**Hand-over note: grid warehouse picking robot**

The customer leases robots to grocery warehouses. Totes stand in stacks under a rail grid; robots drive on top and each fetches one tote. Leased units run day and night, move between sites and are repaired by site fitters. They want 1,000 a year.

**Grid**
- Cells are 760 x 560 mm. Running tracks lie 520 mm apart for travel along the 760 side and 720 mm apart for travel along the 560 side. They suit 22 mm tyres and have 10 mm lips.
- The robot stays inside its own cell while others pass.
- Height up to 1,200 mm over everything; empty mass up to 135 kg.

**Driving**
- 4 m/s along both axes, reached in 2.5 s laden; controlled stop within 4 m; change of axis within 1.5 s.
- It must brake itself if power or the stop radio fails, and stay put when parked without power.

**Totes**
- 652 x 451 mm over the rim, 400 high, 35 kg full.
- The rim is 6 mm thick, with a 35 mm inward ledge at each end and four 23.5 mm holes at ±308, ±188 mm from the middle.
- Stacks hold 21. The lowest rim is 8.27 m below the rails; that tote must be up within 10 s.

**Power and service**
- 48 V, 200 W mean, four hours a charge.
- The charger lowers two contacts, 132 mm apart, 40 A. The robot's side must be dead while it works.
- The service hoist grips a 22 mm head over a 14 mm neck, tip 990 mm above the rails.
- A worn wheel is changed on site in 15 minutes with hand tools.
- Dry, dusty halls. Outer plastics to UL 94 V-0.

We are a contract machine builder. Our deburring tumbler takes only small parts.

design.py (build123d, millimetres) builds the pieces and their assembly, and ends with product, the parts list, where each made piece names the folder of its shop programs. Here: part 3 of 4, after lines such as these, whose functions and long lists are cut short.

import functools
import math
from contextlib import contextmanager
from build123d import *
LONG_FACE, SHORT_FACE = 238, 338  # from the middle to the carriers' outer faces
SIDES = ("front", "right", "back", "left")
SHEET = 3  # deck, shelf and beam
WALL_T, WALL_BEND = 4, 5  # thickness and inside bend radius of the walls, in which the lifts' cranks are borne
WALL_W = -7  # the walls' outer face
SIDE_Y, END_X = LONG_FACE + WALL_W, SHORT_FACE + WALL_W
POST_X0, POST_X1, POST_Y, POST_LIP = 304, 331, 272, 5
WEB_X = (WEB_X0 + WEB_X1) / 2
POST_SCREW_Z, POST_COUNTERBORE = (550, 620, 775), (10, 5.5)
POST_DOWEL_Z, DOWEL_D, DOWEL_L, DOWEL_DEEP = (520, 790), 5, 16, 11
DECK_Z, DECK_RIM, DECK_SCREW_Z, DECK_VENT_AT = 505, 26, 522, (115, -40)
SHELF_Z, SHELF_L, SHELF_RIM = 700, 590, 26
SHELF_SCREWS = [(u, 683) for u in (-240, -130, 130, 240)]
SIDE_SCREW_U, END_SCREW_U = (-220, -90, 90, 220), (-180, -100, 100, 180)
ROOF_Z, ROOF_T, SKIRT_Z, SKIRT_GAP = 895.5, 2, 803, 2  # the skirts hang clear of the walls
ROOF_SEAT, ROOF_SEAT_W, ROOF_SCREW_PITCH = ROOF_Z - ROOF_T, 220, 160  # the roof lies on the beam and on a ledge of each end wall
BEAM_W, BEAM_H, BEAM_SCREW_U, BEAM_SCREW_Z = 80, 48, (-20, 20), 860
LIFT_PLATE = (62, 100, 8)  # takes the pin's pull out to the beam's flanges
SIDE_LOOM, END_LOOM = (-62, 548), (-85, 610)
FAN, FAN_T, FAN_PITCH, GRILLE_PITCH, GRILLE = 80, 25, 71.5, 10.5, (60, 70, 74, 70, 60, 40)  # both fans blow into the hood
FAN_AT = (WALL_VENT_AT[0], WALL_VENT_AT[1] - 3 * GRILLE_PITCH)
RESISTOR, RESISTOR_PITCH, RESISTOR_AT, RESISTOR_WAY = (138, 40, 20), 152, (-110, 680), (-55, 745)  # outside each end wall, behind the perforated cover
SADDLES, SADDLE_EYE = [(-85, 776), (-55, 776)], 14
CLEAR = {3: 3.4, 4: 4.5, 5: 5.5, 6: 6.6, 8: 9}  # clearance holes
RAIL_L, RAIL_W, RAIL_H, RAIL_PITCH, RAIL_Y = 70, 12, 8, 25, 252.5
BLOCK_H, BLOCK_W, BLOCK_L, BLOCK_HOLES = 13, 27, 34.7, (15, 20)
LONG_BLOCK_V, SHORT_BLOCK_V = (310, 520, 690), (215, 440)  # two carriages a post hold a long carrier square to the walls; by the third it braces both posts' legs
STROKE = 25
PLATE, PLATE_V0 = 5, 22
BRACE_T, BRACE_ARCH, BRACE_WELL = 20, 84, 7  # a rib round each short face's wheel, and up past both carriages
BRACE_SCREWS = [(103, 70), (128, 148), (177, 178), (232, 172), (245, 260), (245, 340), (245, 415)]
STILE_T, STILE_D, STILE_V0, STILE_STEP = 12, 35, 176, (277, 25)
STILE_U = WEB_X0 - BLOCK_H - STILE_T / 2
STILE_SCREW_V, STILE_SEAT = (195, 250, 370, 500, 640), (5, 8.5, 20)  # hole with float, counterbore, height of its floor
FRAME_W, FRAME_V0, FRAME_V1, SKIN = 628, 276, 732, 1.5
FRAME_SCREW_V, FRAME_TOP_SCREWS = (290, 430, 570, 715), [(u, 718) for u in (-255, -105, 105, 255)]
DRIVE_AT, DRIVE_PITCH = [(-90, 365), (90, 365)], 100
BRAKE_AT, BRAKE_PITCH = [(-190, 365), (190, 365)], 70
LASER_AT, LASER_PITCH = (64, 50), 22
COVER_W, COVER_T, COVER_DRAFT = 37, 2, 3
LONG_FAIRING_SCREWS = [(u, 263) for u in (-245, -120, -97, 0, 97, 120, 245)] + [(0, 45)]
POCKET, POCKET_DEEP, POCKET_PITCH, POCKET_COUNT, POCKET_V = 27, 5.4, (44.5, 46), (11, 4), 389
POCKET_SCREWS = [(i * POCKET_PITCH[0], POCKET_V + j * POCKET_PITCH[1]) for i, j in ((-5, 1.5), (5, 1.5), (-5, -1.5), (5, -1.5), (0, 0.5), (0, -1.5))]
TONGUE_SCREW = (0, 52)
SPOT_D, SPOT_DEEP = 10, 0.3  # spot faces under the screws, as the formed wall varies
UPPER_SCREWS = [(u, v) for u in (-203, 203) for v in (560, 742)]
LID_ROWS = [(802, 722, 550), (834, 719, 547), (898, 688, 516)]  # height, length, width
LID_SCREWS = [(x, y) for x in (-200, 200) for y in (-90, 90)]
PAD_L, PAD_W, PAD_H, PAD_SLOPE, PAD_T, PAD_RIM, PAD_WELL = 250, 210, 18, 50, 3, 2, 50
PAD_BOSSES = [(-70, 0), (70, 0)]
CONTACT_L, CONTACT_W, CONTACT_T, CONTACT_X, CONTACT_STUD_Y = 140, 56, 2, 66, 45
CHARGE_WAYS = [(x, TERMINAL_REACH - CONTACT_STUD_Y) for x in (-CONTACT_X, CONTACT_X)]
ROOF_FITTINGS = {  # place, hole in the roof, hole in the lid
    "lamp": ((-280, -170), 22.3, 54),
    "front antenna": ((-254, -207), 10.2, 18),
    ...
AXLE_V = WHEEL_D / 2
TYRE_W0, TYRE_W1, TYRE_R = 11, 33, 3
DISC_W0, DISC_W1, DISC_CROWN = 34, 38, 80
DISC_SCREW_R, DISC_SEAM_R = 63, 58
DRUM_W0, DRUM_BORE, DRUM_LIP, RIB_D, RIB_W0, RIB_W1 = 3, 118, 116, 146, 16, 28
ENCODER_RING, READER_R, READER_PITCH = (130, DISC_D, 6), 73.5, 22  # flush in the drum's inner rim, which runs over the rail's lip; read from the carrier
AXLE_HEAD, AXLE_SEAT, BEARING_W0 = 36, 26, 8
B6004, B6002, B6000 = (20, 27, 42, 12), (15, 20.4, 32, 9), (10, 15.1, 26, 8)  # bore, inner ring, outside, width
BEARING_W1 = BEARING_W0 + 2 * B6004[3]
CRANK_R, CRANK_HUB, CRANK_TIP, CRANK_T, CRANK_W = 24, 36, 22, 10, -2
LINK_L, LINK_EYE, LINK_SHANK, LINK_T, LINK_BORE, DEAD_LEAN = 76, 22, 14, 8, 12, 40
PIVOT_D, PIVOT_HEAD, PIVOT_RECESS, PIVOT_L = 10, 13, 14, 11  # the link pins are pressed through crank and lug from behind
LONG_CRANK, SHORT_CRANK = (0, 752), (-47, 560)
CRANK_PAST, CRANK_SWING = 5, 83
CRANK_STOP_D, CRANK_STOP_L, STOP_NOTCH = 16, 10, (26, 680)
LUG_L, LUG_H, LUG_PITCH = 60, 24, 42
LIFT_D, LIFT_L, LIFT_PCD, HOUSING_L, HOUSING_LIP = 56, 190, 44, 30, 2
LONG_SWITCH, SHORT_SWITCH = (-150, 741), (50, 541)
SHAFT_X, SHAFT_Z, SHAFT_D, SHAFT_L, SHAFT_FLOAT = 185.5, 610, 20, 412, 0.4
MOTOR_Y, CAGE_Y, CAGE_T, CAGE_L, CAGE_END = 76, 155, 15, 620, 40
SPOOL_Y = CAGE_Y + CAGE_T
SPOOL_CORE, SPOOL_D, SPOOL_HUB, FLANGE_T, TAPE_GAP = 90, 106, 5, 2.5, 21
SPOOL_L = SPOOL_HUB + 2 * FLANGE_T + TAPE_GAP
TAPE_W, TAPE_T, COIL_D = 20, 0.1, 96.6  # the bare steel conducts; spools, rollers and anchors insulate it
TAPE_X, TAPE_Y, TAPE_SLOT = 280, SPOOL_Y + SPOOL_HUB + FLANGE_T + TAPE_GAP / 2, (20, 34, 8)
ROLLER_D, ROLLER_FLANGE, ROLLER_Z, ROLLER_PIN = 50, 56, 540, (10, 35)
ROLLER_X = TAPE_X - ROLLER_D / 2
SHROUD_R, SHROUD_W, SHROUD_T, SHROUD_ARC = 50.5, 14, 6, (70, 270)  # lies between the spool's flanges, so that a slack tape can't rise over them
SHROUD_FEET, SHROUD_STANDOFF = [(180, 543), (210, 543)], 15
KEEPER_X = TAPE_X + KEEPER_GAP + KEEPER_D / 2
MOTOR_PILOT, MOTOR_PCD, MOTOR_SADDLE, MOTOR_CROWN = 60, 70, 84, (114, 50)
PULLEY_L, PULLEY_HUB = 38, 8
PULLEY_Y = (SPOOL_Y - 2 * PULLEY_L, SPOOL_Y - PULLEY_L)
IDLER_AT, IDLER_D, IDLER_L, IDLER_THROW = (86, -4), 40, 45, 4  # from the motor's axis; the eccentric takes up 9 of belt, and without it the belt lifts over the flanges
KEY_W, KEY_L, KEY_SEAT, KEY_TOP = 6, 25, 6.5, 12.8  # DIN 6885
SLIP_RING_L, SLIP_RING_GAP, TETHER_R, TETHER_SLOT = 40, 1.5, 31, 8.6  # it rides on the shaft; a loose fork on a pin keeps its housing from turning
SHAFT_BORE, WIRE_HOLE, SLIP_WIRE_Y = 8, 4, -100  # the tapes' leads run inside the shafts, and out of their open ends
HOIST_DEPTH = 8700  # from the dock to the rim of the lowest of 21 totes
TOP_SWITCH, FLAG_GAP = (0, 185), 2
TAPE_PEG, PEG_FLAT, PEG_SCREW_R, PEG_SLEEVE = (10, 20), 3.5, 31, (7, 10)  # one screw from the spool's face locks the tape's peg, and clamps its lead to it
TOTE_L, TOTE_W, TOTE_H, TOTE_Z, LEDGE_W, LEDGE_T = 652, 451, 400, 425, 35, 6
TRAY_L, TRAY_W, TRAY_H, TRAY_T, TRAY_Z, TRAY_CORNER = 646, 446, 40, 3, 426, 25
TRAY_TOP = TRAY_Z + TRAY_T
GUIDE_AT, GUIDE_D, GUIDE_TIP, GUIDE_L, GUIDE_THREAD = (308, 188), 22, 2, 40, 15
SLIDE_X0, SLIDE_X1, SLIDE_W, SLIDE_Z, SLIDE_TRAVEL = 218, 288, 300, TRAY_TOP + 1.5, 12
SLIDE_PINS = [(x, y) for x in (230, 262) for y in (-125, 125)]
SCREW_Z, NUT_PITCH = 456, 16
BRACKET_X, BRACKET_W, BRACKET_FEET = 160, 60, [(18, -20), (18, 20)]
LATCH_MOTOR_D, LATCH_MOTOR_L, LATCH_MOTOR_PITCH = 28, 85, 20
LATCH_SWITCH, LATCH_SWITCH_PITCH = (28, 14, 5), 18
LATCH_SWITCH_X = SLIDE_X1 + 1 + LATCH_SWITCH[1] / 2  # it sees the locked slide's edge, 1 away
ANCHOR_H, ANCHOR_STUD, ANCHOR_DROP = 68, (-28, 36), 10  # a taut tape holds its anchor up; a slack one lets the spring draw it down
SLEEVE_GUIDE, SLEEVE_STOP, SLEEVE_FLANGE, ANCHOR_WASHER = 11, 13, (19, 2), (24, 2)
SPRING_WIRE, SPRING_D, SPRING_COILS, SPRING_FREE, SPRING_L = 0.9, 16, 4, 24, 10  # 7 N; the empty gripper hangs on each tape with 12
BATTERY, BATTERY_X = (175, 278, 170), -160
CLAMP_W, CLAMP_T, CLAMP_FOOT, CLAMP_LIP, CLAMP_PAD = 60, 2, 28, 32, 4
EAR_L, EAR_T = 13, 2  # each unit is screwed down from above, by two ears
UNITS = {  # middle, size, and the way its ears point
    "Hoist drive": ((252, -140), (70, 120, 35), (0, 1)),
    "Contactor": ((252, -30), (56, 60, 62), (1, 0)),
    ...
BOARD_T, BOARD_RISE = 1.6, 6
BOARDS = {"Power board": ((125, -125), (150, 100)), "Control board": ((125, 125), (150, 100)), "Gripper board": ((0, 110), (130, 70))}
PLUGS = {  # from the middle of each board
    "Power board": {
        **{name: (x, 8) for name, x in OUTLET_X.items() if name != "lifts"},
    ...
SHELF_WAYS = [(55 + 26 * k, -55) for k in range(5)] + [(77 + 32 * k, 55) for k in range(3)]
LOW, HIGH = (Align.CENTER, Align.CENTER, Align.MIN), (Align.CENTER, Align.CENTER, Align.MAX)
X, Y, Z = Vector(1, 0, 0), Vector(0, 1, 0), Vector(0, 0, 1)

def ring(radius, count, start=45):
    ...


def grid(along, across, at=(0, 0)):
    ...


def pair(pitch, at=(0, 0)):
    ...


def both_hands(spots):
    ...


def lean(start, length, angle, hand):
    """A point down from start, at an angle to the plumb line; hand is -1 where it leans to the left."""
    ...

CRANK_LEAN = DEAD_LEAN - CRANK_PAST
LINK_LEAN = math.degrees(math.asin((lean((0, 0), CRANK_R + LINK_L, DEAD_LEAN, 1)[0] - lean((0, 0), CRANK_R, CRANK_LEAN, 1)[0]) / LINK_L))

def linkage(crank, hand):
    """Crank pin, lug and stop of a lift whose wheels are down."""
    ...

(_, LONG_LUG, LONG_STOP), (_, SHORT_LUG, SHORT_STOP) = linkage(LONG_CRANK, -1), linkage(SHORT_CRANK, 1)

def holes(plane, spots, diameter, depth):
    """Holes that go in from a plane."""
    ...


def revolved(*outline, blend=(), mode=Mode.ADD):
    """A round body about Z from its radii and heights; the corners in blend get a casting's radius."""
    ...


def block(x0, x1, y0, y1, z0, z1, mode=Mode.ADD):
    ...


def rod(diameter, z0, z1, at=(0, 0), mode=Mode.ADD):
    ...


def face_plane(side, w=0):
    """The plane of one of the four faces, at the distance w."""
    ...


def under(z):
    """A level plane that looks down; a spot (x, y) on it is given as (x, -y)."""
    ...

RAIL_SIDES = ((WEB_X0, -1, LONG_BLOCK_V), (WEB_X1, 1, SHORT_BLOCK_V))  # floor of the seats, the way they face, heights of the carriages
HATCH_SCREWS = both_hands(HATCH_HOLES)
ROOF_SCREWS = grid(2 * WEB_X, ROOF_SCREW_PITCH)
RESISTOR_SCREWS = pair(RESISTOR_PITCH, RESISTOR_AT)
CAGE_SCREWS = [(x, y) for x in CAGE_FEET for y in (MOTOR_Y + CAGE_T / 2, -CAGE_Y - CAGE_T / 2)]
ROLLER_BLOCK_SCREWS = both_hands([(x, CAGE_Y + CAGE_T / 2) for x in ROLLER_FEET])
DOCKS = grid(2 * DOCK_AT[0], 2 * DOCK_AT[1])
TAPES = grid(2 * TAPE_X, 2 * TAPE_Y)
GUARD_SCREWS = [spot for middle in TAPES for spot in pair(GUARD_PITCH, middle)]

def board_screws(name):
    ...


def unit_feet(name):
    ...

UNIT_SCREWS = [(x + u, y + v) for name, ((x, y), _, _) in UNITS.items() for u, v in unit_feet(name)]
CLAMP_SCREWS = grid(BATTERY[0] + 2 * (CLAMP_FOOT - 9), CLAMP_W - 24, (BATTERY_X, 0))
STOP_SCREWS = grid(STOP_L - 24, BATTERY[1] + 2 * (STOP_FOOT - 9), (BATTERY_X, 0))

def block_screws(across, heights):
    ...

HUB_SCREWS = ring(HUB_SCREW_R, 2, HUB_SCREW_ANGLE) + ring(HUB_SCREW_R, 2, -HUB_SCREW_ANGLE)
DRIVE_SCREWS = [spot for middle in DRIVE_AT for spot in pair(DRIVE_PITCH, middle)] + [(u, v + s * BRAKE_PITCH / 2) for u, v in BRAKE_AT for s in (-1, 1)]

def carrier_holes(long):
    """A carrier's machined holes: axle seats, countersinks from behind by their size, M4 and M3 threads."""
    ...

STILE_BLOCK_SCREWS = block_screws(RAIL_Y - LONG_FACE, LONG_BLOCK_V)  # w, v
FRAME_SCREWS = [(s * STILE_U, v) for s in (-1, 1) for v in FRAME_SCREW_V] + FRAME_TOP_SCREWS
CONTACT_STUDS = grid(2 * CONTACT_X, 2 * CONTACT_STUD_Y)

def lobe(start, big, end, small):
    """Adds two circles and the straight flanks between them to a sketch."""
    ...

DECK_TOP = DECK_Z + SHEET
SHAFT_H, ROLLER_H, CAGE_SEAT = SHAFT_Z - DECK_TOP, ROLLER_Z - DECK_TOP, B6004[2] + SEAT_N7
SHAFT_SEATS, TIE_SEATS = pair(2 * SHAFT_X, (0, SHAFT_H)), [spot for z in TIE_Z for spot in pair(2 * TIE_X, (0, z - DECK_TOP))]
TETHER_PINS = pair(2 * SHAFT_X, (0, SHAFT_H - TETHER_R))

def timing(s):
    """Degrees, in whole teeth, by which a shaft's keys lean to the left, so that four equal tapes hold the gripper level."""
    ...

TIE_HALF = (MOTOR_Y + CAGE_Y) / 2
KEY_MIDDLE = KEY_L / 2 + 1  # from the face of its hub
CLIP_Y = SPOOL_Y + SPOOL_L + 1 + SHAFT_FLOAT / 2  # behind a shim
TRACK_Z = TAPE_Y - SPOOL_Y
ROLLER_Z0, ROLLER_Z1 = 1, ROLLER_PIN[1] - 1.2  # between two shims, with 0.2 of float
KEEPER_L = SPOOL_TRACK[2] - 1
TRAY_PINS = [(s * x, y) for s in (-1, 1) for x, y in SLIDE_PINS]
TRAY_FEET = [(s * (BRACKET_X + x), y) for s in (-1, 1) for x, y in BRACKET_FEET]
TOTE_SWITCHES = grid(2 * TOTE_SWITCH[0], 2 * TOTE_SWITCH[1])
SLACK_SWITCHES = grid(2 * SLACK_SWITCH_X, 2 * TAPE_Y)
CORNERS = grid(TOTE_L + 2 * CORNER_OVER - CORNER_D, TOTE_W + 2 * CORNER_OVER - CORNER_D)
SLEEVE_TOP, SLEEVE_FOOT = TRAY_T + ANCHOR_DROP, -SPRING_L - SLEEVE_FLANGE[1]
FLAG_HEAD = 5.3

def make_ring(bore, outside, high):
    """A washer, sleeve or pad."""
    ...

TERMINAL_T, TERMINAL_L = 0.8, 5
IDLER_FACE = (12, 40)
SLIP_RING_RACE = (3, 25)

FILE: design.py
def make_slip_ring_housing():
    with BuildPart() as housing:
        rod(44, 0, 28)
        with BuildSketch():
            with Locations((0, 6 - TETHER_R)):
                RectangleRounded(20, 26, 2)
            with Locations((0, -TETHER_R - 4)):
                SlotCenterToCenter(12, TETHER_SLOT, rotation=90, mode=Mode.SUBTRACT)
        extrude(amount=2)
        block(-6, 6, 0, 28, 10, 22)  # terminal
        rod(28.2, 0, 28, mode=Mode.SUBTRACT)
        rod(34.2, SLIP_RING_RACE[0] - 0.05, SLIP_RING_RACE[1] + 0.05, mode=Mode.SUBTRACT)
    return housing.part


def make_slip_ring_rotor():
    with BuildPart() as rotor:
        revolved((SHAFT_D / 2, 0.5), (14, 0.5), (14, SLIP_RING_L - 10), (18, SLIP_RING_L - 10), (18, SLIP_RING_L), (SHAFT_D / 2, SLIP_RING_L))
        add(Pos(0, 0, SLIP_RING_RACE[0]) * make_ring(SHAFT_D, 34, SLIP_RING_RACE[1] - SLIP_RING_RACE[0]))
        holes(Plane.XZ.offset(18), [(0, SLIP_RING_L - 5)], 6, 15)
    return rotor.part


def make_tape_coil():
    """The wound tape, with the peg that is swaged to its inner end."""
    with BuildPart() as coil:
        add(make_ring(SPOOL_CORE, COIL_D, TAPE_W))
        with BuildSketch(Plane((-SPOOL_CORE / 2 - 1, 0, TAPE_W / 2), Y, X)):
            Circle(TAPE_PEG[0] / 2 - 0.05)
        extrude(amount=TAPE_PEG[1] + 1)
        block(-PEG_SCREW_R - 6, 0, -TAPE_PEG[0], TAPE_PEG[0], TAPE_W / 2 + PEG_FLAT, TAPE_W, Mode.SUBTRACT)
        rod(4, 0, TAPE_W, (-PEG_SCREW_R, 0), Mode.SUBTRACT)
    return coil.part


TAG_L, TAG_D = 12, 3.2


def make_tape_terminal():
    with BuildPart() as terminal:
        with BuildSketch():
            lobe((0, 0), 8, (TAG_L - 2, 0), TAG_D)
            Circle(2.15, mode=Mode.SUBTRACT)
        extrude(amount=TERMINAL_T)
        with BuildSketch(Plane.YZ.offset(TAG_L / 2)), Locations((0, TAG_D / 2 + 0.2)):
            Circle(TAG_D / 2)
        extrude(amount=TAG_L / 2)
    return terminal.part


def make_tape_anchor():
    """The tape's swaged end, with an M8 stud for levelling."""
    with BuildPart() as anchor:
        rod(8, *ANCHOR_STUD)
        with BuildSketch(Plane.YZ):
            neck = ANCHOR_STUD[1]
            Polygon((-5, neck), (5, neck), (12, neck + 10), (12, ANCHOR_H), (-12, ANCHOR_H), (-12, neck + 10), align=None)
        extrude(amount=4, both=True)
    return anchor.part


def make_latch_motor():
    with BuildPart() as motor:
        rod(LATCH_MOTOR_D, -LATCH_MOTOR_L + 12, 0)
        rod(LATCH_MOTOR_D - 3, -LATCH_MOTOR_L, 0)
        rod(10.3, 0, 2)
        rod(6.1, -12, 2, mode=Mode.SUBTRACT)
        holes(Plane.XY, pair(LATCH_MOTOR_PITCH), 3, 6)
    return motor.part


def make_lead_screw():
    with BuildPart() as screw:
        rod(6, -11.9, 4)
        rod(8, 4, SLIDE_X0 - BRACKET_X + 12)
    return screw.part


def make_lead_nut():
    with BuildPart() as nut:
        with BuildSketch():
            SlotOverall(NUT_PITCH + 12, 14)
        extrude(amount=-5.5)
        rod(10.2, 0, 9)
        rod(8.1, -5.5, 9, mode=Mode.SUBTRACT)
        holes(Plane.XY, pair(NUT_PITCH + 4), 3, 5.5)
    return nut.part


def make_tote():
    with BuildPart() as tote:
        with BuildSketch(Plane.XY.offset(TOTE_Z)):
            RectangleRounded(TOTE_L, TOTE_W, 20)
        extrude(amount=-TOTE_H)
        with BuildSketch(Plane.XY.offset(TOTE_Z - LEDGE_T)):
            RectangleRounded(TOTE_L - 6, TOTE_W - 6, 17)
        extrude(amount=LEDGE_T + 4 - TOTE_H, mode=Mode.SUBTRACT)
        with BuildSketch(Plane.XY.offset(TOTE_Z)):
            RectangleRounded(TOTE_L - 2 * LEDGE_W, TOTE_W - 20, 8)
            with Locations(*grid(2 * GUIDE_AT[0], 2 * GUIDE_AT[1])):
                Circle(GUIDE_D / 2 + 0.75)
        extrude(amount=-LEDGE_T, mode=Mode.SUBTRACT)
        with BuildSketch(Plane.YZ):  # hand holes
            with Locations((0, TOTE_Z - 60)):
                SlotOverall(120, 34)
        extrude(amount=TOTE_L, both=True, mode=Mode.SUBTRACT)
    return tote.part


BATTERY_PLUG = (0, 95, BATTERY[2] + 12)


def make_battery():
    with BuildPart() as battery:
        with BuildSketch():
            RectangleRounded(*BATTERY[:2], 8)
        extrude(amount=BATTERY[2])
        fillet(battery.edges().group_by(Axis.Z)[-1], 4)
        block(-20, 20, BATTERY_PLUG[1] - 15, BATTERY_PLUG[1] + 15, BATTERY[2], BATTERY_PLUG[2] + 6)
        with Locations((0, 0, 20)), GridLocations(BATTERY[0], 30, 2, 8):  # ribs of the case
            Box(4, 14, BATTERY[2] - 50, align=LOW, mode=Mode.SUBTRACT)
    return battery.part


def make_clamp_pad():
    with BuildPart() as pad:
        block(1 - CLAMP_LIP, -6, 5 - CLAMP_W / 2, CLAMP_W / 2 - 5, BATTERY[2] - 2, BATTERY[2] + CLAMP_PAD)  # squeezed by 2
    return pad.part


SOCKET_H = 8
SOCKETS = {  # from the middle of each unit's top
    "Hoist drive": {"supply": (-12, 20), "motor": (3, 29), "encoder": (3, 16)},
    "Contactor": {"in": (-12, 15), "charge": (12, 15), "tap": (-12, 0), "out": (-12, -15), "coil": (16, -12)},  # the first three are one terminal
    "Charge contactor": {"in": (-14, -10), "tap": (0, -10), "out": (12, 10), "coil": (-14, 10)},  # the first two are one terminal
    "Computer": {"bus": (-22, -17), "back antenna": (-7, 20), "front antenna": (20, -50)},
    "Converter": {"plus": (45, -6), "minus": (45, -22), "out": (40, 20)},
    "Main fuse": {"in": (0, -25), "out": (0, 25)},
    "Brake chopper": {"supply": (15, 8), "right": (0, -10), "left": (-18, -10)},
    "Diode module": {"battery": (0, 10), "plate": (16, 10), "out": (-16, 10)},
    "Stop receiver": {"board": (30, -10), "stop": (10, -10), "reset": (-10, -10), "whip": (-35, -10)},
}


def make_unit(name, fins=0):
    """A cased electrical unit with its sockets on top and an ear at each end."""
    length, width, high = UNITS[name][1]
    with BuildPart() as unit:
        with BuildSketch():
            RectangleRounded(length, width, 3)
        extrude(amount=high)
        if fins:
            with Locations((0, 0, high)), GridLocations(1, (width - 10) / fins, 1, fins):
                Box(length - 24, (width - 10) / fins / 2, 6, align=HIGH, mode=Mode.SUBTRACT)
        else:
            chamfer(unit.edges().group_by(Axis.Z)[-1], 2)
        for spot in SOCKETS[name].values():
            rod(11, high - 6, high + SOCKET_H, spot)
        with BuildSketch():
            x, y = UNITS[name][2]
            RectangleRounded(length + 2 * EAR_L * x, width + 2 * EAR_L * y, 3)
        extrude(amount=EAR_T)
        holes(Plane.XY.offset(EAR_T), unit_feet(name), CLEAR[4], EAR_T)
    return unit.part


def make_brake_resistor():
    length, width, high = RESISTOR
    with BuildPart() as resistor:
        with BuildSketch():
            RectangleRounded(RESISTOR_PITCH + EAR_L, width, 3)
        extrude(amount=EAR_T)
        Box(*RESISTOR, align=LOW)
        with Locations((0, 0, high)), GridLocations(1, 8, 1, 4):
            Box(length, 4, 3, align=HIGH, mode=Mode.SUBTRACT)
        holes(Plane.XY.offset(EAR_T), pair(RESISTOR_PITCH), CLEAR[4], EAR_T)
    return resistor.part


def make_cable_saddle():
    with BuildPart() as saddle:
        rod(10, 0, SADDLE_EYE + 4)
        holes(Plane.YZ.offset(5), [(0, SADDLE_EYE)], 3.4, 10)
        block(-5, 5, -1.2, 1.2, SADDLE_EYE, SADDLE_EYE + 4, Mode.SUBTRACT)
        holes(under(0), [(0, 0)], 4, 8)
    return saddle.part


def make_fan():
    with BuildPart() as fan:
        with BuildSketch():
            RectangleRounded(FAN, FAN, 4)
            Circle(38, mode=Mode.SUBTRACT)
        extrude(amount=FAN_T)
        rod(35, 0, FAN_T - 2)
        with Locations((0, 0, 1.5)), PolarLocations(0, 2, 45, 180):
            Box(78, 4, 3)
        with Locations((0, 0, 14)), PolarLocations(26, 7):
            Box(20, 20, 1.2, rotation=(40, 0, 0))
        holes(under(0), grid(FAN_PITCH, FAN_PITCH), 4, 8)
    return fan.part


def make_lamp():
    with BuildPart() as lamp:
        with Locations((0, 0, 22)):
            Sphere(25, arc_size1=0, align=None)
        rod(50, 0, 22)
        rod(22, -30, 0)
    return lamp.part


def make_rod_antenna():
    with BuildPart() as antenna:
        revolved((0, -14), (5, -14), (5, 0), (7, 0), (7, 10), (5, 14), (5, 26), (6.5, 34), (6.5, 160), (4.5, 165), (0, 165))
    return antenna.part


def make_whip_antenna():
    with BuildPart() as antenna:
        revolved((0, -14), (5, -14), (5, 0), (10, 0), (10, 8), (7, 28), (4, 40), (2.8, 185), (3.6, 187), (3.6, 194), (0, 195))
    return antenna.part


def make_stop_button():
    with BuildPart() as button:
        revolved((0, -30), (8, -30), (8, 0), (11, 0), (11, 14), (15, 17), (15, 26), (12, 29), (0, 30))
    return button.part


def make_reset_button():
    with BuildPart() as button:
        revolved((0, -30), (8, -30), (8, 0), (10, 0), (10, 14), (8, 14), (8, 22), (0, 22))
    return button.part


def make_isolator():
    with BuildPart() as isolator:
        revolved((0, -45), (11, -45), (11, 0), (32, 0), (32, 12), (26, 19), (0, 19))
        with BuildSketch(Plane.XY.offset(19)):
            SlotOverall(54, 16, rotation=20)
        extrude(amount=20, taper=6)
    return isolator.part


# ---------------------------------------------------------------- Where each copy goes, and in which order

PLACES, BODIES, JOINS, JOINTS, STOPS, LOOPS, SPRINGS, DRIVES, ORDER = {}, {"frame": []}, [], [], [], [], [], [], []
BENCH = [ORDER]  # the lists of steps that are open
SPOTS = {}  # copies that the cables and the gearing refer to


def numbers(vector):
    return [round(v, 4) + 0 for v in vector]


def at(origin, z=Z, x=None):
    """The place whose z axis points along z."""
    z = Vector(z)
    return Plane(origin, x or (X if abs(z.X) < 0.5 else Y), z).location


def way(place, direction=Z):
    return (place * Pos(direction)).position - place.position


def put(piece, places, body="frame", come=None, travel=30, **step):
    """Lists copies of a piece as the next step. They come from the side to which their own z points, or from come."""
    places = [places] if isinstance(places, Location) else list(places)
    known = PLACES.setdefault(piece, [])
    names = [f"{piece}-{len(known) + k + 1}" for k in range(len(places))]
    known += places
    BODIES.setdefault(body, []).extend(names)
    ways = [numbers(come or way(place)) for place in places]
    for side in sorted(set(map(tuple, ways))):
        BENCH[-1].append({"put": [n for n, w in zip(names, ways) if tuple(w) == side], **({} if "in_place" in step or "path" in step else {"from": side, "travel": travel}), **step})
    return names if len(names) > 1 else names[0]


def along_with(piece, place, body):
    """A further part of the bought unit that the last step puts in."""
    name = put(piece, place, body)
    BENCH[-1].pop()
    BENCH[-1][-1]["put"].append(name)
    return name


@contextmanager
def group(name, come, travel, last=None):
    """What is built aside, and then put in as one; last is a short move across, at the end."""
    BENCH.append([])
    yield
    ORDER.append({"group": name, "steps": BENCH.pop()})
    moves = {"path": [numbers(-last), numbers(come * travel)]} if last else {"from": numbers(come), "travel": travel}
    BENCH[-1].append({"put": ["@" + name], **moves})


def join(copies, to, how):
    JOINS.extend([copy, to, how] for copy in ([copies] if isinstance(copies, str) else copies))


def on(place, spots, z=0, turn=None):
    return [place * Pos(u, v, z) * (turn or Pos()) for u, v in spots]


OVER = Rot(180, 0, 0)


def both_ways(place, thick):
    """A flat piece, and the same turned over for the other hand."""
    return [place, place * Pos(0, 0, thick) * Rot(0, 180, 0)]


def joint(name, kind, parent, moves, place, axis=Z, **more):
    JOINTS.append({"name": name, "type": kind, "on": parent, "moves": moves, "at": numbers(place.position), "axis": numbers(way(place, axis)), **more})


def bearing(kind, place, outer_body, inner_body, come=None, travel=40):
    outer = put(kind + " outer ring", place, outer_body, come, travel)
    return outer, along_with(kind + " inner ring", place, inner_body)


def clinch(size, places, sheet, body="frame"):
    join(put(f"Clinch nut M{size}", places, body, travel=4), sheet, "press")


def barrel_switch(piece, place, thick, body="frame"):
    """Screwed into a sheet from behind until its face stands flush, and locked there."""
    name = put(piece, place, body, -way(place), 45)
    put("Switch nut", place * Pos(0, 0, -thick) * OVER, body, travel=45)
    return name


FACES = {side: face_plane(side).location for side in SIDES}
LONG_SIDES, SHORT_SIDES = ("front", "back"), ("right", "left")
CRANKS = {side: FACES[side] * Pos(*(LONG_CRANK if side in LONG_SIDES else SHORT_CRANK)) for side in SIDES}
HALF_TURNS = (Pos(), Rot(0, 0, 180))
SPOOL_SHAFTS = ((1, "right spools", PULLEY_Y[0]), (-1, "left spools", PULLEY_Y[1]))  # the inner belt goes on first


def build_deck():
    deck = put("Deck", Pos())
    for side in SIDES:
        clinch(5, on(FACES[side], [(u, DECK_SCREW_Z) for u in (SIDE_SCREW_U if side in LONG_SIDES else END_SCREW_U)], WALL_W - WALL_T - SHEET, OVER), deck)
    barrel_switch("Inductive switch", Pos(*TOP_SWITCH, DECK_Z) * OVER, SHEET)
    clinch(4, on(Pos(), GUARD_SCREWS, DECK_TOP), deck)
    put("Tape guard", on(Pos(), TAPES, DECK_Z, OVER))
    put("Cover screw M4x8, nylon patch", on(Pos(), GUARD_SCREWS, DECK_Z - SHEET, OVER))
    for place in on(Pos(), DOCKS, DECK_Z):
        put("Guide pin", place, come=-Z)
        put("Button screw M5x16, thread lock", place * Pos(0, 0, SHEET))
    SPOTS["buffers"] = put("Dock buffer", on(Pos(), DOCKS, DECK_Z, OVER), travel=45)
    join(SPOTS["buffers"], deck, "glue")


HOIST_AXIS = at((0, MOTOR_Y, SHAFT_Z), Y, -X)


def on_shaft(s, y, t=1):
    """A place on the left or right spool shaft, or with s = 0 on the motor's; its x points to the keys."""
    return at((s * SHAFT_X, y, SHAFT_Z), t * Y, Z.rotate(Axis.Y, -timing(s)) if s else Z)


def build_cage():
    rear, front = HOIST_AXIS * Pos(0, -SHAFT_H), at((0, -CAGE_Y, DECK_TOP), -Y, X)

    def close(plate, place, y, t):
        put("Flanged screw M6x16, thread lock", on(place, TIE_SEATS, CAGE_T))
        for s, body, _ in SPOOL_SHAFTS:
            join(bearing("Spool bearing", on_shaft(s, y + t * (CAGE_T - B6004[3]), t), "frame", body, travel=60)[0], plate, "press")

    with group("hoist cage", Z, 200):
        plate = put("Motor plate", rear)
        SPOTS["hoist motor"] = put("Hoist motor", HOIST_AXIS, come=-Y, travel=110), along_with("Hoist motor shaft", on_shaft(0, MOTOR_Y), "hoist pinions")
        put("Cap screw M6x25, thread lock", on(HOIST_AXIS, ring(MOTOR_PCD / 2, 4), CAGE_T))
        put("Tie bar", on(rear, TIE_SEATS, -TIE_HALF), come=-Y)
        close(plate, rear, MOTOR_Y, 1)
        for s, body, _ in SPOOL_SHAFTS:
            rotor = on_shaft(s, SLIP_RING_GAP - CAGE_Y) * Rot(0, 0, 90)
            with group(body, -Y, 140):
                SPOTS["shaft", s] = tube = put("Spool shaft", on_shaft(s, 0), body)
                join(put("Shaft sleeve", on_shaft(s, SLIP_WIRE_Y) * at((-SHAFT_BORE / 2, 0, 0), -X), body, travel=10), tube, "glue")
                put("Slip ring housing", at(rotor.position, Y, -X), come=-Y, travel=100)
                along_with("Slip ring rotor", rotor, body)
                put("Set screw M6x8, thread lock", rotor * Pos(0, -SHAFT_D / 2 - 8, SLIP_RING_L - 5) * Rot(90, 0, 0), body)
        close(put("Bearing plate", front, travel=70), front, -CAGE_Y, -1)
        put("Tether pin, thread lock", on(front, TETHER_PINS, 0, OVER), travel=45)
    put("Button screw M6x16, thread lock", on(Pos(), CAGE_SCREWS, DECK_Z, OVER))
    joint("hoist pinions", "hinge", "frame", "hoist pinions", HOIST_AXIS, -Z)


def build_belt(s, body, y):
    """The belt is looped on its two loose pulleys, which then slide on to their shafts together; the idler tightens it."""
    idler, spacer = body.replace("spools", "idler"), on_shaft(s, sum(PULLEY_Y) - y)
    seat = at((s * IDLER_AT[0], MOTOR_Y + CAGE_T, SHAFT_Z - s * IDLER_AT[1]), Y, s * X)
    put("Pulley shim", on_shaft(s, MOTOR_Y + CAGE_T), body, travel=120)
    if y == PULLEY_Y[1]:
        put("Pulley spacer", spacer, body, travel=120)
    put("Key", on_shaft(s, y + KEY_MIDDLE), body, way(spacer, X))
    with group(body + " belt", Y, 120):
        SPOTS["pulley", s] = put("Large pulley", on_shaft(s, y), body)
        SPOTS["pinion", s] = put("Small pulley", on_shaft(0, y), "hoist pinions")
        SPOTS["belt", s] = put("Belt", at((0, y + (PULLEY_L + PULLEY_HUB) / 2, SHAFT_Z), Y, s * X), in_place="wound")
    for shaft, turning in ((s, body), (0, "hoist pinions")):
        put("Set screw M6x8, thread lock", on_shaft(shaft, y + PULLEY_HUB / 2) * at((KEY_SEAT + KEY_W + 8, 0, 0), X), turning)
    if y == PULLEY_Y[0]:
        put("Pulley spacer", spacer, body, travel=80)
    else:
        put("Idler spacer", seat * Pos(IDLER_THROW, 0))
    hub = seat * Pos(0, 0, y - PULLEY_Y[0])
    put("Idler hub", hub, travel=60)
    along_with("Idler wheel", hub, idler)
    put("Cap screw M8x60, thread lock" if y == PULLEY_Y[0] else "Cap screw M8x100, thread lock", hub * Pos(IDLER_THROW, 0, IDLER_L), travel=110)
    joint(idler, "hinge", "frame", idler, hub * Pos(0, 0, sum(IDLER_FACE) / 2))
    joint(body, "hinge", "frame", body, on_shaft(s, 0), -Z)


def build_spool(s, body, t):
    """One corner's spool, tape and roller, with their keepers."""
    end, roller = on_shaft(s, t * SPOOL_Y, t), at((s * ROLLER_X, t * SPOOL_Y, ROLLER_Z), t * Y)
    put("Key", end * Pos(0, 0, KEY_MIDDLE), body, way(end, X))
    SPOTS["spool", s] = spool = put("Spool", end, body, travel=50)
    join(put("Tape coil", end * Pos(0, 0, TRACK_Z - TAPE_W / 2), body, in_place="wound"), spool, "linked")
    put("Spool washer", end * Pos(0, 0, SPOOL_L), body)
    join(put("Shaft circlip", on_shaft(s, t * CLIP_Y, t), body, travel=10), SPOTS["shaft", s], "snap")
    for piece, rise in (("Peg sleeve", 0), ("Tape terminal", PEG_SLEEVE[1]), ("Cap screw M4x16, nylon patch", PEG_SLEEVE[1] + TERMINAL_T)):
        put(piece, end * Pos(-PEG_SCREW_R, 0, TRACK_Z + PEG_FLAT + rise), body)
    feet = [at((s * x, t * SPOOL_Y, z), t * Y) for x, z in SHROUD_FEET]
    shroud = at((s * SHAFT_X, t * TAPE_Y, SHAFT_Z), -s * Y, s * X)
    put("Standoff 15", feet)
    put("Spool shroud", shroud, come=way(shroud, X.rotate(Axis.Z, sum(SHROUD_ARC) / 2)), travel=70)
    put("Cover screw M4x12, nylon patch", [foot * Pos(0, 0, SHROUD_STANDOFF + SHROUD_T) for foot in feet])
    name = f"{'left' if s < 0 else 'right'} {'front' if t < 0 else 'back'} roller"
    put("Roller shim", roller)
    with group(name, (s * X + Z).normalized(), 80):
        wheel = put("Tape roller", roller, name)
        for z, come in ((ROLLER_Z0, -t * Y), (ROLLER_Z1 - B6000[3], t * Y)):
            join(bearing("Roller bearing", roller * Pos(0, 0, z), name, "frame", come, 15)[0], wheel, "press")
    put("Roller shim", roller * Pos(0, 0, ROLLER_Z1))
    put("Roller pin, thread lock", roller, travel=60)
    keeper = at((s * KEEPER_X, t * SPOOL_Y, ROLLER_Z), t * Y)
    put("Tape keeper", keeper, come=s * X, travel=15)
    put("Cap screw M4x35, nylon patch", keeper * Pos(0, 0, KEEPER_L), travel=45)
    joint(name, "hinge", "frame", name, roller)


def build_hoist():
    build_cage()
    put("Roller block", both_ways(at((0, SPOOL_Y, DECK_TOP), -Y), CAGE_T), path=[[0, 0, 30], [0, 80, 0]])
    put("Button screw M6x16, thread lock", on(Pos(), ROLLER_BLOCK_SCREWS, DECK_Z, OVER))
    for s, body, _ in SPOOL_SHAFTS:  # the front spools first: their timing holes set the shafts
        build_spool(s, body, -1)
    for shaft in SPOOL_SHAFTS:
        build_belt(*shaft)
    for s, body, _ in SPOOL_SHAFTS:
        build_spool(s, body, 1)


def build_wall(side):
    """A wall with its lift drive and fittings."""
    face, long, body = FACES[side], side in LONG_SIDES, side + " crank"
    out, hand = way(face), -1 if long else 1
    housing = CRANKS[side] * Pos(0, 0, WALL_W - WALL_T)
    turned, stop = Rot(0, 0, 90 + hand * CRANK_LEAN), face * Pos(*(LONG_STOP if long else SHORT_STOP), WALL_W)
    with group(side + " wall", Z if side == "front" else out, 420):
        wall = put("Side wall" if long else "End wall", face)
        clinch(5, stop * Pos(0, 0, -WALL_T) * OVER, wall)
        clinch(4, on(face, HATCH_SCREWS if long else UPPER_SCREWS + RESISTOR_SCREWS, WALL_W - WALL_T, OVER), wall)
        if not long:
            clinch(5, [face * at((s * (SIDE_Y - 2 * WALL_T), z, WEB_X - SHORT_FACE), -s * X) for s in (-1, 1) for z in POST_SCREW_Z], wall)
            clinch(5, [face * at((u, ROOF_SEAT - WALL_T, WEB_X - SHORT_FACE), -Y) for u, _ in pair(ROOF_SCREW_PITCH)], wall)
        gland = face * Pos(*(SIDE_LOOM if long else END_LOOM), WALL_W)
        put("Cable gland", gland * Pos(0, 0, -WALL_T) * OVER)
        put("Gland nut", gland)
        sleeve = put("Crank stop", stop)
        put("Button screw M5x16, thread lock", stop * Pos(0, 0, CRANK_STOP_L))
        seat = put("Lift housing", housing, come=-out)
        join(bearing("Crank bearing", housing * Pos(0, 0, -HOUSING_LIP - B6002[3]), "frame", body, -out)[0], seat, "press")
        motor = put("Lift motor", housing * Pos(0, 0, -HOUSING_L), come=-out, travel=60)
        shaft = along_with("Lift motor shaft", housing * Pos(0, 0, -HOUSING_L) * turned, body)
        put("Button screw M5x40, thread lock", on(CRANKS[side], ring(LIFT_PCD / 2, 4), WALL_W), travel=50)
        put("Crank sleeve", housing * Pos(0, 0, -HOUSING_LIP), body)
        put("Crank key", CRANKS[side] * Pos(0, 0, CRANK_W + CRANK_T / 2) * turned, body, way(CRANKS[side] * turned, X), 10)
        with group(body, out, 30):
            crank = put("Crank", CRANKS[side] * Pos(0, 0, CRANK_W) * turned, body)
            SPOTS["pin", body] = put("Link pin", CRANKS[side] * turned * Pos(-CRANK_R, 0, CRANK_W + CRANK_T), body, -out)
            join(SPOTS["pin", body], crank, "press")
        put("Crank washer", CRANKS[side] * Pos(0, 0, CRANK_W + CRANK_T), body)
        put("Button screw M5x16, thread lock", CRANKS[side] * Pos(0, 0, CRANK_W + CRANK_T + 1.5), body)
        barrel_switch("Inductive switch", face * Pos(*(LONG_SWITCH if long else SHORT_SWITCH), WALL_W), WALL_T)
        if long:
            put("Cable saddle", on(face, SADDLES, WALL_W - WALL_T, OVER))
            put("Cover screw M4x8, nylon patch", on(face, SADDLES, WALL_W))
        else:
            put("Brake resistor", face * Pos(*RESISTOR_AT, WALL_W))
            put("Button screw M4x8, thread lock", on(face, RESISTOR_SCREWS, WALL_W + EAR_T))
            join(put("Wall bushing", face * Pos(*RESISTOR_WAY, WALL_W), travel=10), wall, "snap")
            put("Fan", face * Pos(*FAN_AT, WALL_W - WALL_T) * OVER)
            put("Button screw M4x8, thread lock", on(face, grid(FAN_PITCH, FAN_PITCH, FAN_AT), WALL_W))
            put("Standoff washer", on(face, UPPER_SCREWS, WALL_W))
            put("Standoff 40", on(face, UPPER_SCREWS, WALL_W + 2))
        if side == "front":
            build_shelf()
            build_beam()
    put("Button screw M5x10, thread lock", on(face, [(u, DECK_SCREW_Z) for u in (SIDE_SCREW_U if long else END_SCREW_U)], WALL_W))
    joint(side + " lift", "hinge", "frame", body, CRANKS[side], hand * Z, range=[0, CRANK_SWING])
    STOPS.append({"joint": side + " lift", "at": 0, "between": [crank, sleeve]})
    DRIVES.append({"joint": side + " lift", "by": [motor, shaft], "rated": 10, "peak": 25, "speed": 180, "brake": True})


def build_post(side, hand):
    """The post at the left or right of a long face, with its dowels and guides, and the stile on their carriages."""
    turn, s, body = HALF_TURNS[side == "front"], -hand, side + " module"
    short = "right" if s * way(turn, X).X > 0 else "left"
    with group(f"{side} {short} post", way(turn, Y), 60):
        post = put("Left post" if s > 0 else "Right post", turn)
        join(put("Dowel 5x16", [turn * at((s * WEB_X, SIDE_Y + DOWEL_DEEP, z), -Y) for z in POST_DOWEL_Z]), post, "press")
        for module, (x, facing, heights) in zip((body, short + " module"), RAIL_SIDES):
            for v in heights:
                rail = turn * at((s * x, RAIL_Y, v + STROKE / 2), s * facing * X, Z)
                put("Rail", rail)
                put("Cap screw M3x8, thread lock", on(rail, [(k * RAIL_PITCH, 0) for k in (-1, 0, 1)], RAIL_H - 4.5))
                put("Carriage", rail * Pos(-STROKE / 2, 0), module, -Z, 45)
        put("Stile", FACES[side] * Pos(hand * STILE_U, 0), body, way(turn, -s * X))
        put("Stile screw M3x16, thread lock", [FACES[side] * at((hand * (STILE_U - STILE_T / 2), v, w), -hand * X) for w, v in STILE_BLOCK_SCREWS], body)


def screw_post(side, hand):
    put("Cap screw M5x50, thread lock", on(FACES[side], [(hand * WEB_X, z) for z in POST_SCREW_Z], POST_Y - LONG_FACE - POST_COUNTERBORE[1]), travel=60)


def screw_stile(side, hand):
    put("Cap screw M4x25, thread lock", on(FACES[side], [(hand * STILE_U, v) for v in STILE_SCREW_V], STILE_SEAT[2]), side + " module", travel=50)


def board(name, floor, sheet, body="frame"):
    """A board on four clinch standoffs; floor is the sheet's top."""
    join(put("Board standoff", on(Pos(), board_screws(name), floor - SHEET), body, -Z, 15), sheet, "press")
    put(name, Pos(*BOARDS[name][0], floor + BOARD_RISE), body)
    put("Button screw M3x6, thread lock", on(Pos(), board_screws(name), floor + BOARD_RISE + BOARD_T), body)


def build_shelf():
    with group("shelf", Y, 500):
        shelf = put("Shelf", Pos())
        for side in LONG_SIDES:
            clinch(5, on(FACES[side], SHELF_SCREWS, WALL_W - WALL_T - SHEET, OVER), shelf)
        clinch(5, on(Pos(), CLAMP_SCREWS + STOP_SCREWS, SHELF_Z - SHEET, OVER), shelf)
        clinch(4, on(Pos(), UNIT_SCREWS, SHELF_Z - SHEET, OVER), shelf)
        join(put("Cable bushing", on(Pos(), SHELF_WAYS, SHELF_Z), travel=10), shelf, "snap")
        board("Power board", SHELF_Z, shelf)
        board("Control board", SHELF_Z, shelf)
        put("Battery stop", [Pos(BATTERY_X, 0, SHELF_Z) * turn * Pos(0, BATTERY[1] / 2) for turn in HALF_TURNS])
        put("Button screw M5x10, thread lock", on(Pos(), STOP_SCREWS, SHELF_Z + CLAMP_T))
    put("Button screw M5x10, thread lock", on(FACES["front"], SHELF_SCREWS, WALL_W))


def screw_beam(side):
    put("Button screw M5x10, thread lock", on(FACES[side], [(u, BEAM_SCREW_Z) for u in BEAM_SCREW_U], WALL_W))

def build_beam():
    with group("beam", Y, 100):
        beam = put("Lifting beam", Pos())
        for side in LONG_SIDES:
            clinch(5, on(FACES[side], [(u, BEAM_SCREW_Z) for u in BEAM_SCREW_U], WALL_W - WALL_T - SHEET, OVER), beam)
        put("Lifting pin", Pos(0, 0, ROOF_SEAT), travel=55)
        put("Lifting plate", Pos(0, 0, ROOF_SEAT - SHEET) * OVER, travel=50)
        put("Lock nut M16", Pos(0, 0, ROOF_SEAT - SHEET - LIFT_PLATE[2]) * OVER)
    screw_beam("front")


def build_units():
    """They go in, and come out, through the open roof."""
    for name, (middle, _, _) in UNITS.items():
        put(name, Pos(*middle, SHELF_Z), travel=200)
    put("Cover screw M4x8, nylon patch", on(Pos(), UNIT_SCREWS, SHELF_Z + EAR_T))


def build_battery():
    put("Battery", Pos(BATTERY_X, 0, SHELF_Z), travel=200)
    for k, turn in enumerate(HALF_TURNS):
        place = Pos(BATTERY_X, 0, SHELF_Z) * turn * Pos(BATTERY[0] / 2, 0)
        with group(f"clamp {k + 1}", Z, 200):
            clamp = put("Battery clamp", place)
            join(put("Clamp pad", place, come=-Z, travel=20), clamp, "glue")
    put("Button screw M5x10, thread lock", on(Pos(), CLAMP_SCREWS, SHELF_Z + CLAMP_T))


def build_wheel(name, place, module):
    """Parked on both wheel sets the bot is locked in its cell: a wheel runs only after the set across it is raised."""
    out = way(place)
    raised = {side + " lift": CRANK_SWING for side in (SHORT_SIDES if abs(out.Y) > abs(out.X) else LONG_SIDES)}
    put("Encoder reader", place, module)
    put("Cap screw M3x8, thread lock", on(place, pair(READER_PITCH, (0, READER_R)), 3), module)
    with group(name + " motor", out, 40):
        hub = put("Stator hub", place, module)
        axle = put("Axle", place, module, -out, 45)
        join(axle, hub, "press")
        stator = put("Stator", place, module)
        along_with("Winding", place, module)
        join(stator, hub, "glue")
        with group(name + " rim", out, 45):
            drum = put("Wheel drum", place, name)
            SPOTS["tyre", name] = tyre = put("Tyre", place, name, in_place="poured")
            join(tyre, drum, "overmould")
            rotor = put("Magnet ring", place, name)
            join(rotor, drum, "glue")
            join(put("Encoder ring", place * Pos(0, 0, DRUM_W0), name, -out, 15), drum, "glue")
            with group(name + " disc", out, 40):
                disc = put("Wheel disc", place, name)
                for w in (BEARING_W0, BEARING_W0 + B6004[3]):
                    join(bearing("Wheel bearing", place * Pos(0, 0, w), name, module)[0], disc, "press")
                join(put("Bore circlip", place * Pos(0, 0, BEARING_W1), name, travel=10), disc, "snap")
            put("Countersunk screw M3x10, thread lock", on(place, ring(DISC_SCREW_R, 4), DISC_W1), name)
        join(put("Shaft circlip", place * Pos(0, 0, BEARING_W1), module, travel=10), axle, "snap")
        join(put("Hub cap", place, name, travel=10), disc, "press")
    put("Countersunk screw M4x10, thread lock", on(place, HUB_SCREWS, -PLATE, OVER), module)
    joint(name, "hinge", module, name, place * Pos(0, 0, (TYRE_W0 + TYRE_W1) / 2), Z if out.Y - out.X > 0 else -Z, after=raised)
    DRIVES.append({"joint": name, "by": [stator, rotor], "rated": 6, "peak": 15, "speed": round(math.degrees(4000 / AXLE_V))})


def build_module(side):
    face, long, body = FACES[side], side in LONG_SIDES, side + " module"
    out, hand = way(face), -1 if long else 1
    tip, lug, _ = linkage(LONG_CRANK if long else SHORT_CRANK, hand)
    with group(body, out, 70):
        put("Long carrier" if long else "Short carrier", face, body)
        if not long:
            put("Carrier brace", both_ways(face, BRACE_T), body, out)
            put("Countersunk screw M5x16, thread lock", on(face, both_hands(BRACE_SCREWS), -PLATE, OVER), body)
        for k, axle in enumerate(carrier_holes(long)[0]):
            build_wheel(f"{side} wheel {k + 1}", face * Pos(*axle), body)
        with group(side + " lug", out, 30):
            seat = put("Lug", face * Pos(*lug), body)
            SPOTS["pin", body] = put("Link pin", face * Pos(*lug, LINK_T), body, -out)
            join(SPOTS["pin", body], seat, "press")
        put("Countersunk screw M5x12, thread lock", on(face, pair(LUG_PITCH, lug), -PLATE, OVER), body)
        put("Wheel drive", on(face, DRIVE_AT), body)
        put("Dynamic brake", on(face, BRAKE_AT), body)
        put("Button screw M4x8, thread lock", on(face, DRIVE_SCREWS, 3), body)
        put("Laser sensor", face * Pos(*LASER_AT), body)
        put("Sensor screw M3x16, nylon patch", on(face, pair(LASER_PITCH, LASER_AT), 12), body)
        put("Standoff 35", on(face, LONG_FAIRING_SCREWS + FRAME_TOP_SCREWS if long else [TONGUE_SCREW]), body)
        if long:
            build_post(side, -1)
            screw_stile(side, -1)
        else:
            put("Standoff 30", on(face, POCKET_SCREWS), body)
    if long:
        screw_post(side, -1)
        build_post(side, 1)
        screw_post(side, 1)
        screw_stile(side, 1)  # last, where the doweled posts have put it: its float takes up their distance
    else:
        put("Cap screw M3x8, thread lock", on(face, block_screws(-RAIL_Y, SHORT_BLOCK_V) + block_screws(RAIL_Y, SHORT_BLOCK_V)), body)
    pins = on(face, [tip, lug], CRANK_W + CRANK_T)
    with group(side + " link", out, 30):
        link = put("Link", face * Pos(*lean(tip, LINK_L / 2, LINK_LEAN, hand), CRANK_W + CRANK_T + 1.25) * Rot(0, 0, 90 + hand * LINK_LEAN), side + " link")
        join(put("Bush", [pin * Pos(0, 0, 0.25) for pin in pins], side + " link", -out), link, "press")
    for pin, carrier in zip(pins, (side + " crank", body)):
        put("Link shim", pin * Pos(0, 0, PIVOT_L - 1), carrier)
        join(put("Pin circlip", pin * Pos(0, 0, PIVOT_L), carrier, travel=10), SPOTS["pin", carrier], "snap")
    joint(side + " slide", "slide", "frame", body, face * Pos(0, 400, RAIL_Y - LONG_FACE if long else -PLATE - BLOCK_H / 2), Y, range=[-0.2, STROKE + 0.2])  # it dips at dead centre
    joint(side + " link", "hinge", side + " crank", side + " link", pins[0])
    LOOPS.append({"between": [side + " link", body], "at": numbers(pins[1].position), "axis": numbers(out)})


def anchor_body(x, y):
    return f"{'left' if x < 0 else 'right'} {'front' if y < 0 else 'back'} anchor"


def build_anchor(corner, tray):
    """Two nuts clamp the sleeve on the stud, at the height that levels the gripper."""
    name, place = anchor_body(*corner), Pos(*corner, TRAY_Z)
    with group(name + " sleeve", -Z, 30):
        sleeve = put("Anchor sleeve", place, name)
        spring = put("Anchor spring", place * Pos(0, 0, -SPRING_L), "gripper")
    washer = put("Anchor washer", place * Pos(0, 0, SLEEVE_TOP), name)
    with group(name, Z, 50):
        put("Tape anchor", place, name)
        put("Nut M8", place * Pos(0, 0, SLEEVE_TOP + ANCHOR_WASHER[1]), name, -Z, 55)
    put("Lock nut M8", place * Pos(0, 0, SLEEVE_FOOT) * OVER, name)
    joint(name, "slide", "gripper", name, place, -Z, range=[0, ANCHOR_DROP], holds_by="load")
    STOPS.extend({"joint": name, "at": end, "between": [copy, tray]} for end, copy in ((0, sleeve), (ANCHOR_DROP, washer)))
    SPRINGS.append({"copy": spring, "from": ["gripper", [*corner, TRAY_Z]], "to": [name, [*corner, TRAY_Z - SPRING_L]]})


def build_gripper():
    with group("gripper", -Z, 520):
        tray = put("Gripper tray", Pos(), "gripper")
        clinch(5, on(Pos(), TRAY_PINS + TRAY_FEET, TRAY_Z, OVER), tray, "gripper")
        join(put("Guide stud", on(Pos(), CORNERS, TRAY_Z), "gripper", -Z, 20), tray, "press")
        board("Gripper board", TRAY_TOP, tray, "gripper")
        put("Corner guide", on(Pos(), CORNERS, TRAY_TOP), "gripper")
        sockets = put("Dock socket", on(Pos(), DOCKS, TRAY_TOP), "gripper")
        put("Button screw M5x16, thread lock", on(Pos(), DOCKS, TRAY_Z, OVER), "gripper")
        put("Guide pin", on(Pos(), grid(2 * GUIDE_AT[0], 2 * GUIDE_AT[1]), TRAY_Z), "gripper", -Z)
        put("Button screw M5x16, thread lock", on(Pos(), grid(2 * GUIDE_AT[0], 2 * GUIDE_AT[1]), TRAY_TOP), "gripper")
        for spot in TOTE_SWITCHES:
            barrel_switch("Tote switch", Pos(*spot, TRAY_Z) * OVER, TRAY_T, "gripper")
        for turn, name in zip(HALF_TURNS, ("right latch", "left latch")):
            out = way(turn, X)
            motor, nut = turn * at((BRACKET_X, 0, SCREW_Z), X, Y), turn * at((SLIDE_X0 - 2 * SHEET, 0, SCREW_Z), X, Y)
            put("Slide washer", on(turn, SLIDE_PINS, TRAY_TOP), "gripper")
            SPOTS[name] = put("Latch slide", turn, name, travel=40)
            put("Slide pin, thread lock", on(turn, SLIDE_PINS, TRAY_TOP), "gripper")
            SPOTS[name, "nut"] = put("Lead nut", nut, name, -out, 15)
            put("Cap screw M3x8, thread lock", on(nut, pair(NUT_PITCH + 4), SHEET), name, travel=12)
            with group(name + " drive", -out, 40):
                put("Latch bracket", turn * Pos(BRACKET_X, 0, TRAY_TOP), "gripper")
                case = put("Latch motor", motor, "gripper", -out, 90)
                SPOTS[name, "screw"] = screw = along_with("Lead screw", motor, name + " screw")
                put("Cap screw M3x8, thread lock", on(motor, pair(LATCH_MOTOR_PITCH), SHEET), "gripper")
            put("Button screw M5x10, thread lock", on(turn * Pos(BRACKET_X, 0), BRACKET_FEET, TRAY_TOP + SHEET), "gripper")
            switch = turn * at((LATCH_SWITCH_X, 0, TRAY_TOP), Z, Y)
            put("Latch switch", switch, "gripper")
            put("Sensor screw M3x8, nylon patch", on(switch, pair(LATCH_SWITCH_PITCH), LATCH_SWITCH[2]), "gripper")
            joint(name, "slide", "gripper", name, turn * Pos(SLIDE_PINS[0][0], 0, SLIDE_Z), -X, range=[0, SLIDE_TRAVEL])
            joint(name + " screw", "hinge", "gripper", name + " screw", motor)
            DRIVES.append({"joint": name, "by": [case, screw], "rated": 100, "peak": 250, "speed": 40})
        for corner, spot in zip(TAPES, SLACK_SWITCHES):
            switch = at((*spot, TRAY_TOP), Z, Y)
            put("Slack switch", switch, "gripper")
            put("Sensor screw M3x8, nylon patch", on(switch, pair(LATCH_SWITCH_PITCH), LATCH_SWITCH[2]), "gripper")
            build_anchor(corner, tray)
        with group("flag", Z, 30):  # set so that the top switch trips just before the sockets meet the buffers
            put("Flag screw M8x90", Pos(*TOP_SWITCH, DECK_Z - FLAG_GAP - FLAG_HEAD), "gripper")
            put("Nut M8", Pos(*TOP_SWITCH, TRAY_TOP), "gripper", -Z)
        put("Lock nut M8", Pos(*TOP_SWITCH, TRAY_Z) * OVER, "gripper")
    JOINTS.append({"name": "hoist", "type": "cord", "on": "frame", "moves": "gripper", "at": [0, 0, DECK_Z], "axis": [0, 0, -1], "range": [0, HOIST_DEPTH]})
    STOPS.append({"joint": "hoist", "at": 0, "between": [sockets[0], SPOTS["buffers"][0]]})
    DRIVES.append({"joint": "left spools", "by": list(SPOTS["hoist motor"]), "rated": 22.5, "peak": 48, "speed": round(math.degrees(1500 / (COIL_D / 2))), "brake": True})


ROOF_PIECES = {"lamp": ("Lamp", 22), "front antenna": ("Rod antenna", 10), "back antenna": ("Rod antenna", 10), "whip": ("Whip antenna", 10), "stop": ("Stop button", 16), "reset": ("Reset button", 16), "isolator": ("Isolator", 22)}


def build_roof():
    inside, pad_top = ROOF_SEAT, ROOF_Z + PAD_H
    with group("roof", Z, 150):
        housing = put("Top housing", Pos())
        clinch(4, on(Pos(), LID_SCREWS, inside, OVER), housing)
        join(put("Roof bushing", on(Pos(), CHARGE_WAYS, ROOF_Z), travel=10), housing, "snap")
        for name, (piece, thread) in ROOF_PIECES.items():
            put(piece, Pos(*ROOF_FITTINGS[name][0], ROOF_Z), travel=60)
            put(f"Panel nut M{thread}", Pos(*ROOF_FITTINGS[name][0], inside) * OVER, travel=60)
        with group("charge pad", Z, 30):
            put("Charge pad", Pos(0, 0, ROOF_Z))
            for x in (-CONTACT_X, CONTACT_X):
                with group(f"contact {'minus' if x < 0 else 'plus'}", Z, 20):
                    plate = put("Contact plate", Pos(x, 0, pad_top))
                    join(put("Contact stud", on(Pos(), [s for s in CONTACT_STUDS if s[0] == x], pad_top + CONTACT_T, OVER), come=Z, travel=15), plate, "press")
            leads = [spot for spot in CONTACT_STUDS if spot[1] < 0]  # each terminal is clamped between two nuts, not on the plastic
            put("Lock nut M5", on(Pos(), [spot for spot in CONTACT_STUDS if spot not in leads], pad_top - PAD_T, OVER))
            for piece, below in (("Thin nut M5", 0), ("Ring terminal", 2.5), ("Lock nut M5", 2.5 + TERMINAL_T)):
                put(piece, on(Pos(), leads, pad_top - PAD_T - below, OVER))
        put("Tapping screw", on(Pos(), PAD_BOSSES, inside, OVER))
    put("Flanged screw M5x10, nylon patch", on(Pos(), ROOF_SCREWS, ROOF_Z))
    put("Lid", Pos(), travel=320)
    put("Cover screw M4x8, nylon patch", on(Pos(), LID_SCREWS, LID_ROWS[-1][0]))


def build_covers():
    for side in LONG_SIDES:
        face, body = FACES[side], side + " module"
        put("Service hatch", both_ways(face * Pos(0, 0, WALL_W), SKIN), come=way(face))
        put("Button screw M4x8, thread lock", on(face, HATCH_SCREWS, WALL_W + SKIN))
        with group(side + " panel", way(face), 50):
            frame = put("Panel frame", face, body)
            join(put("Main panel", face, body), frame, "glue")  # structural tape
        put("Button screw M4x8, thread lock", on(face, FRAME_SCREWS, STILE_D + SKIN), body)
        put("Long fairing", face, body)
        put("Cover screw M4x8, nylon patch", on(face, LONG_FAIRING_SCREWS, COVER_W - SPOT_DEEP), body)
    for side in SHORT_SIDES:
        face, body = FACES[side], side + " module"
        put("Short fairing", face, body, travel=50)
        put("Cover screw M4x8, nylon patch", on(face, POCKET_SCREWS, COVER_W - POCKET_DEEP) + on(face, [TONGUE_SCREW], COVER_W - SPOT_DEEP), body)
        put("Upper cover", face)
        put("Cover screw M4x8, nylon patch", on(face, UPPER_SCREWS, COVER_W))


build_deck()
build_hoist()
for side in ("right", "left", "front", "back"):
    build_wall(side)
put("Button screw M5x10, thread lock", on(FACES["back"], SHELF_SCREWS, WALL_W))
screw_beam("back")
for side in LONG_SIDES + SHORT_SIDES:
    build_module(side)
build_gripper()
build_units()
build_battery()
build_roof()
build_covers()
put("Tote", Pos(), "tote", -Z, 450, aside={copy: [s * SLIDE_TRAVEL, 0, 0] for s, body in ((-1, "right latch"), (1, "left latch")) for copy in BODIES[body]})
joint("tote", "slide", "gripper", "tote", Pos(0, 0, TOTE_Z), -Z, range=[0, 450], loose=True, after={"right latch": SLIDE_TRAVEL, "left latch": SLIDE_TRAVEL})


# ---------------------------------------------------------------- Cables

CABLES = []
BEND = 3.2  # radius, in diameters
LOOM, HEAVY, LEAD, THIN = 8, 7, 5, 4
LOOM_Z, THIN_Z = 677, 684  # two lanes under the shelf


def run(d, corners, body="frame", place=Pos()):
    """A stretch from corner to corner that keeps its shape, as points with their directions."""
    points = [(place * Pos(*corner)).position for corner in corners]
    ways = [(b - a).normalized() for a, b in zip(points, points[1:])]
    through = [(points[0], ways[0])]
    for corner, before, after in zip(points[1:], ways, ways[1:]):
        back = BEND * d * math.tan(math.radians(before.get_angle(after)) / 2)
        through += [(corner - before * back, before), (corner + after * back, after)]
    return [[body, numbers(point), numbers(heading)] for point, heading in through + [(points[-1], ways[-1])]]


def cable(d, colour, *corners, body="frame", place=Pos(), then=()):
    CABLES.append({"d": d, "finish": colour + " plastic", "through": run(d, corners, body, place) + list(then)})


def plug(name, which, aside=0):
    """Where a cable meets a board or a unit."""
    if name in BOARDS:
        middle, spot, z = BOARDS[name][0], PLUGS[name][which], (TRAY_TOP if name == "Gripper board" else SHELF_Z) + BOARD_RISE + BOARD_T
    else:
        middle, spot, z = UNITS[name][0], SOCKETS[name][which], SHELF_Z + UNITS[name][1][2] + SOCKET_H
    return middle[0] + spot[0] + aside, middle[1] + spot[1], z


def fitting(name, deep, aside=0):
    return ROOF_FITTINGS[name][0][0] + aside, ROOF_FITTINGS[name][0][1], ROOF_Z - deep


def arch(start, z, *spots):
    """Straight from start to the height z, along there over the spots, and straight to the last one."""
    return [start, *[(spot[0], spot[1], z) for spot in (start, *spots)], spots[-1]]


def on_face(side, u, v, w):
    return tuple((FACES[side] * Pos(u, v, w)).position)
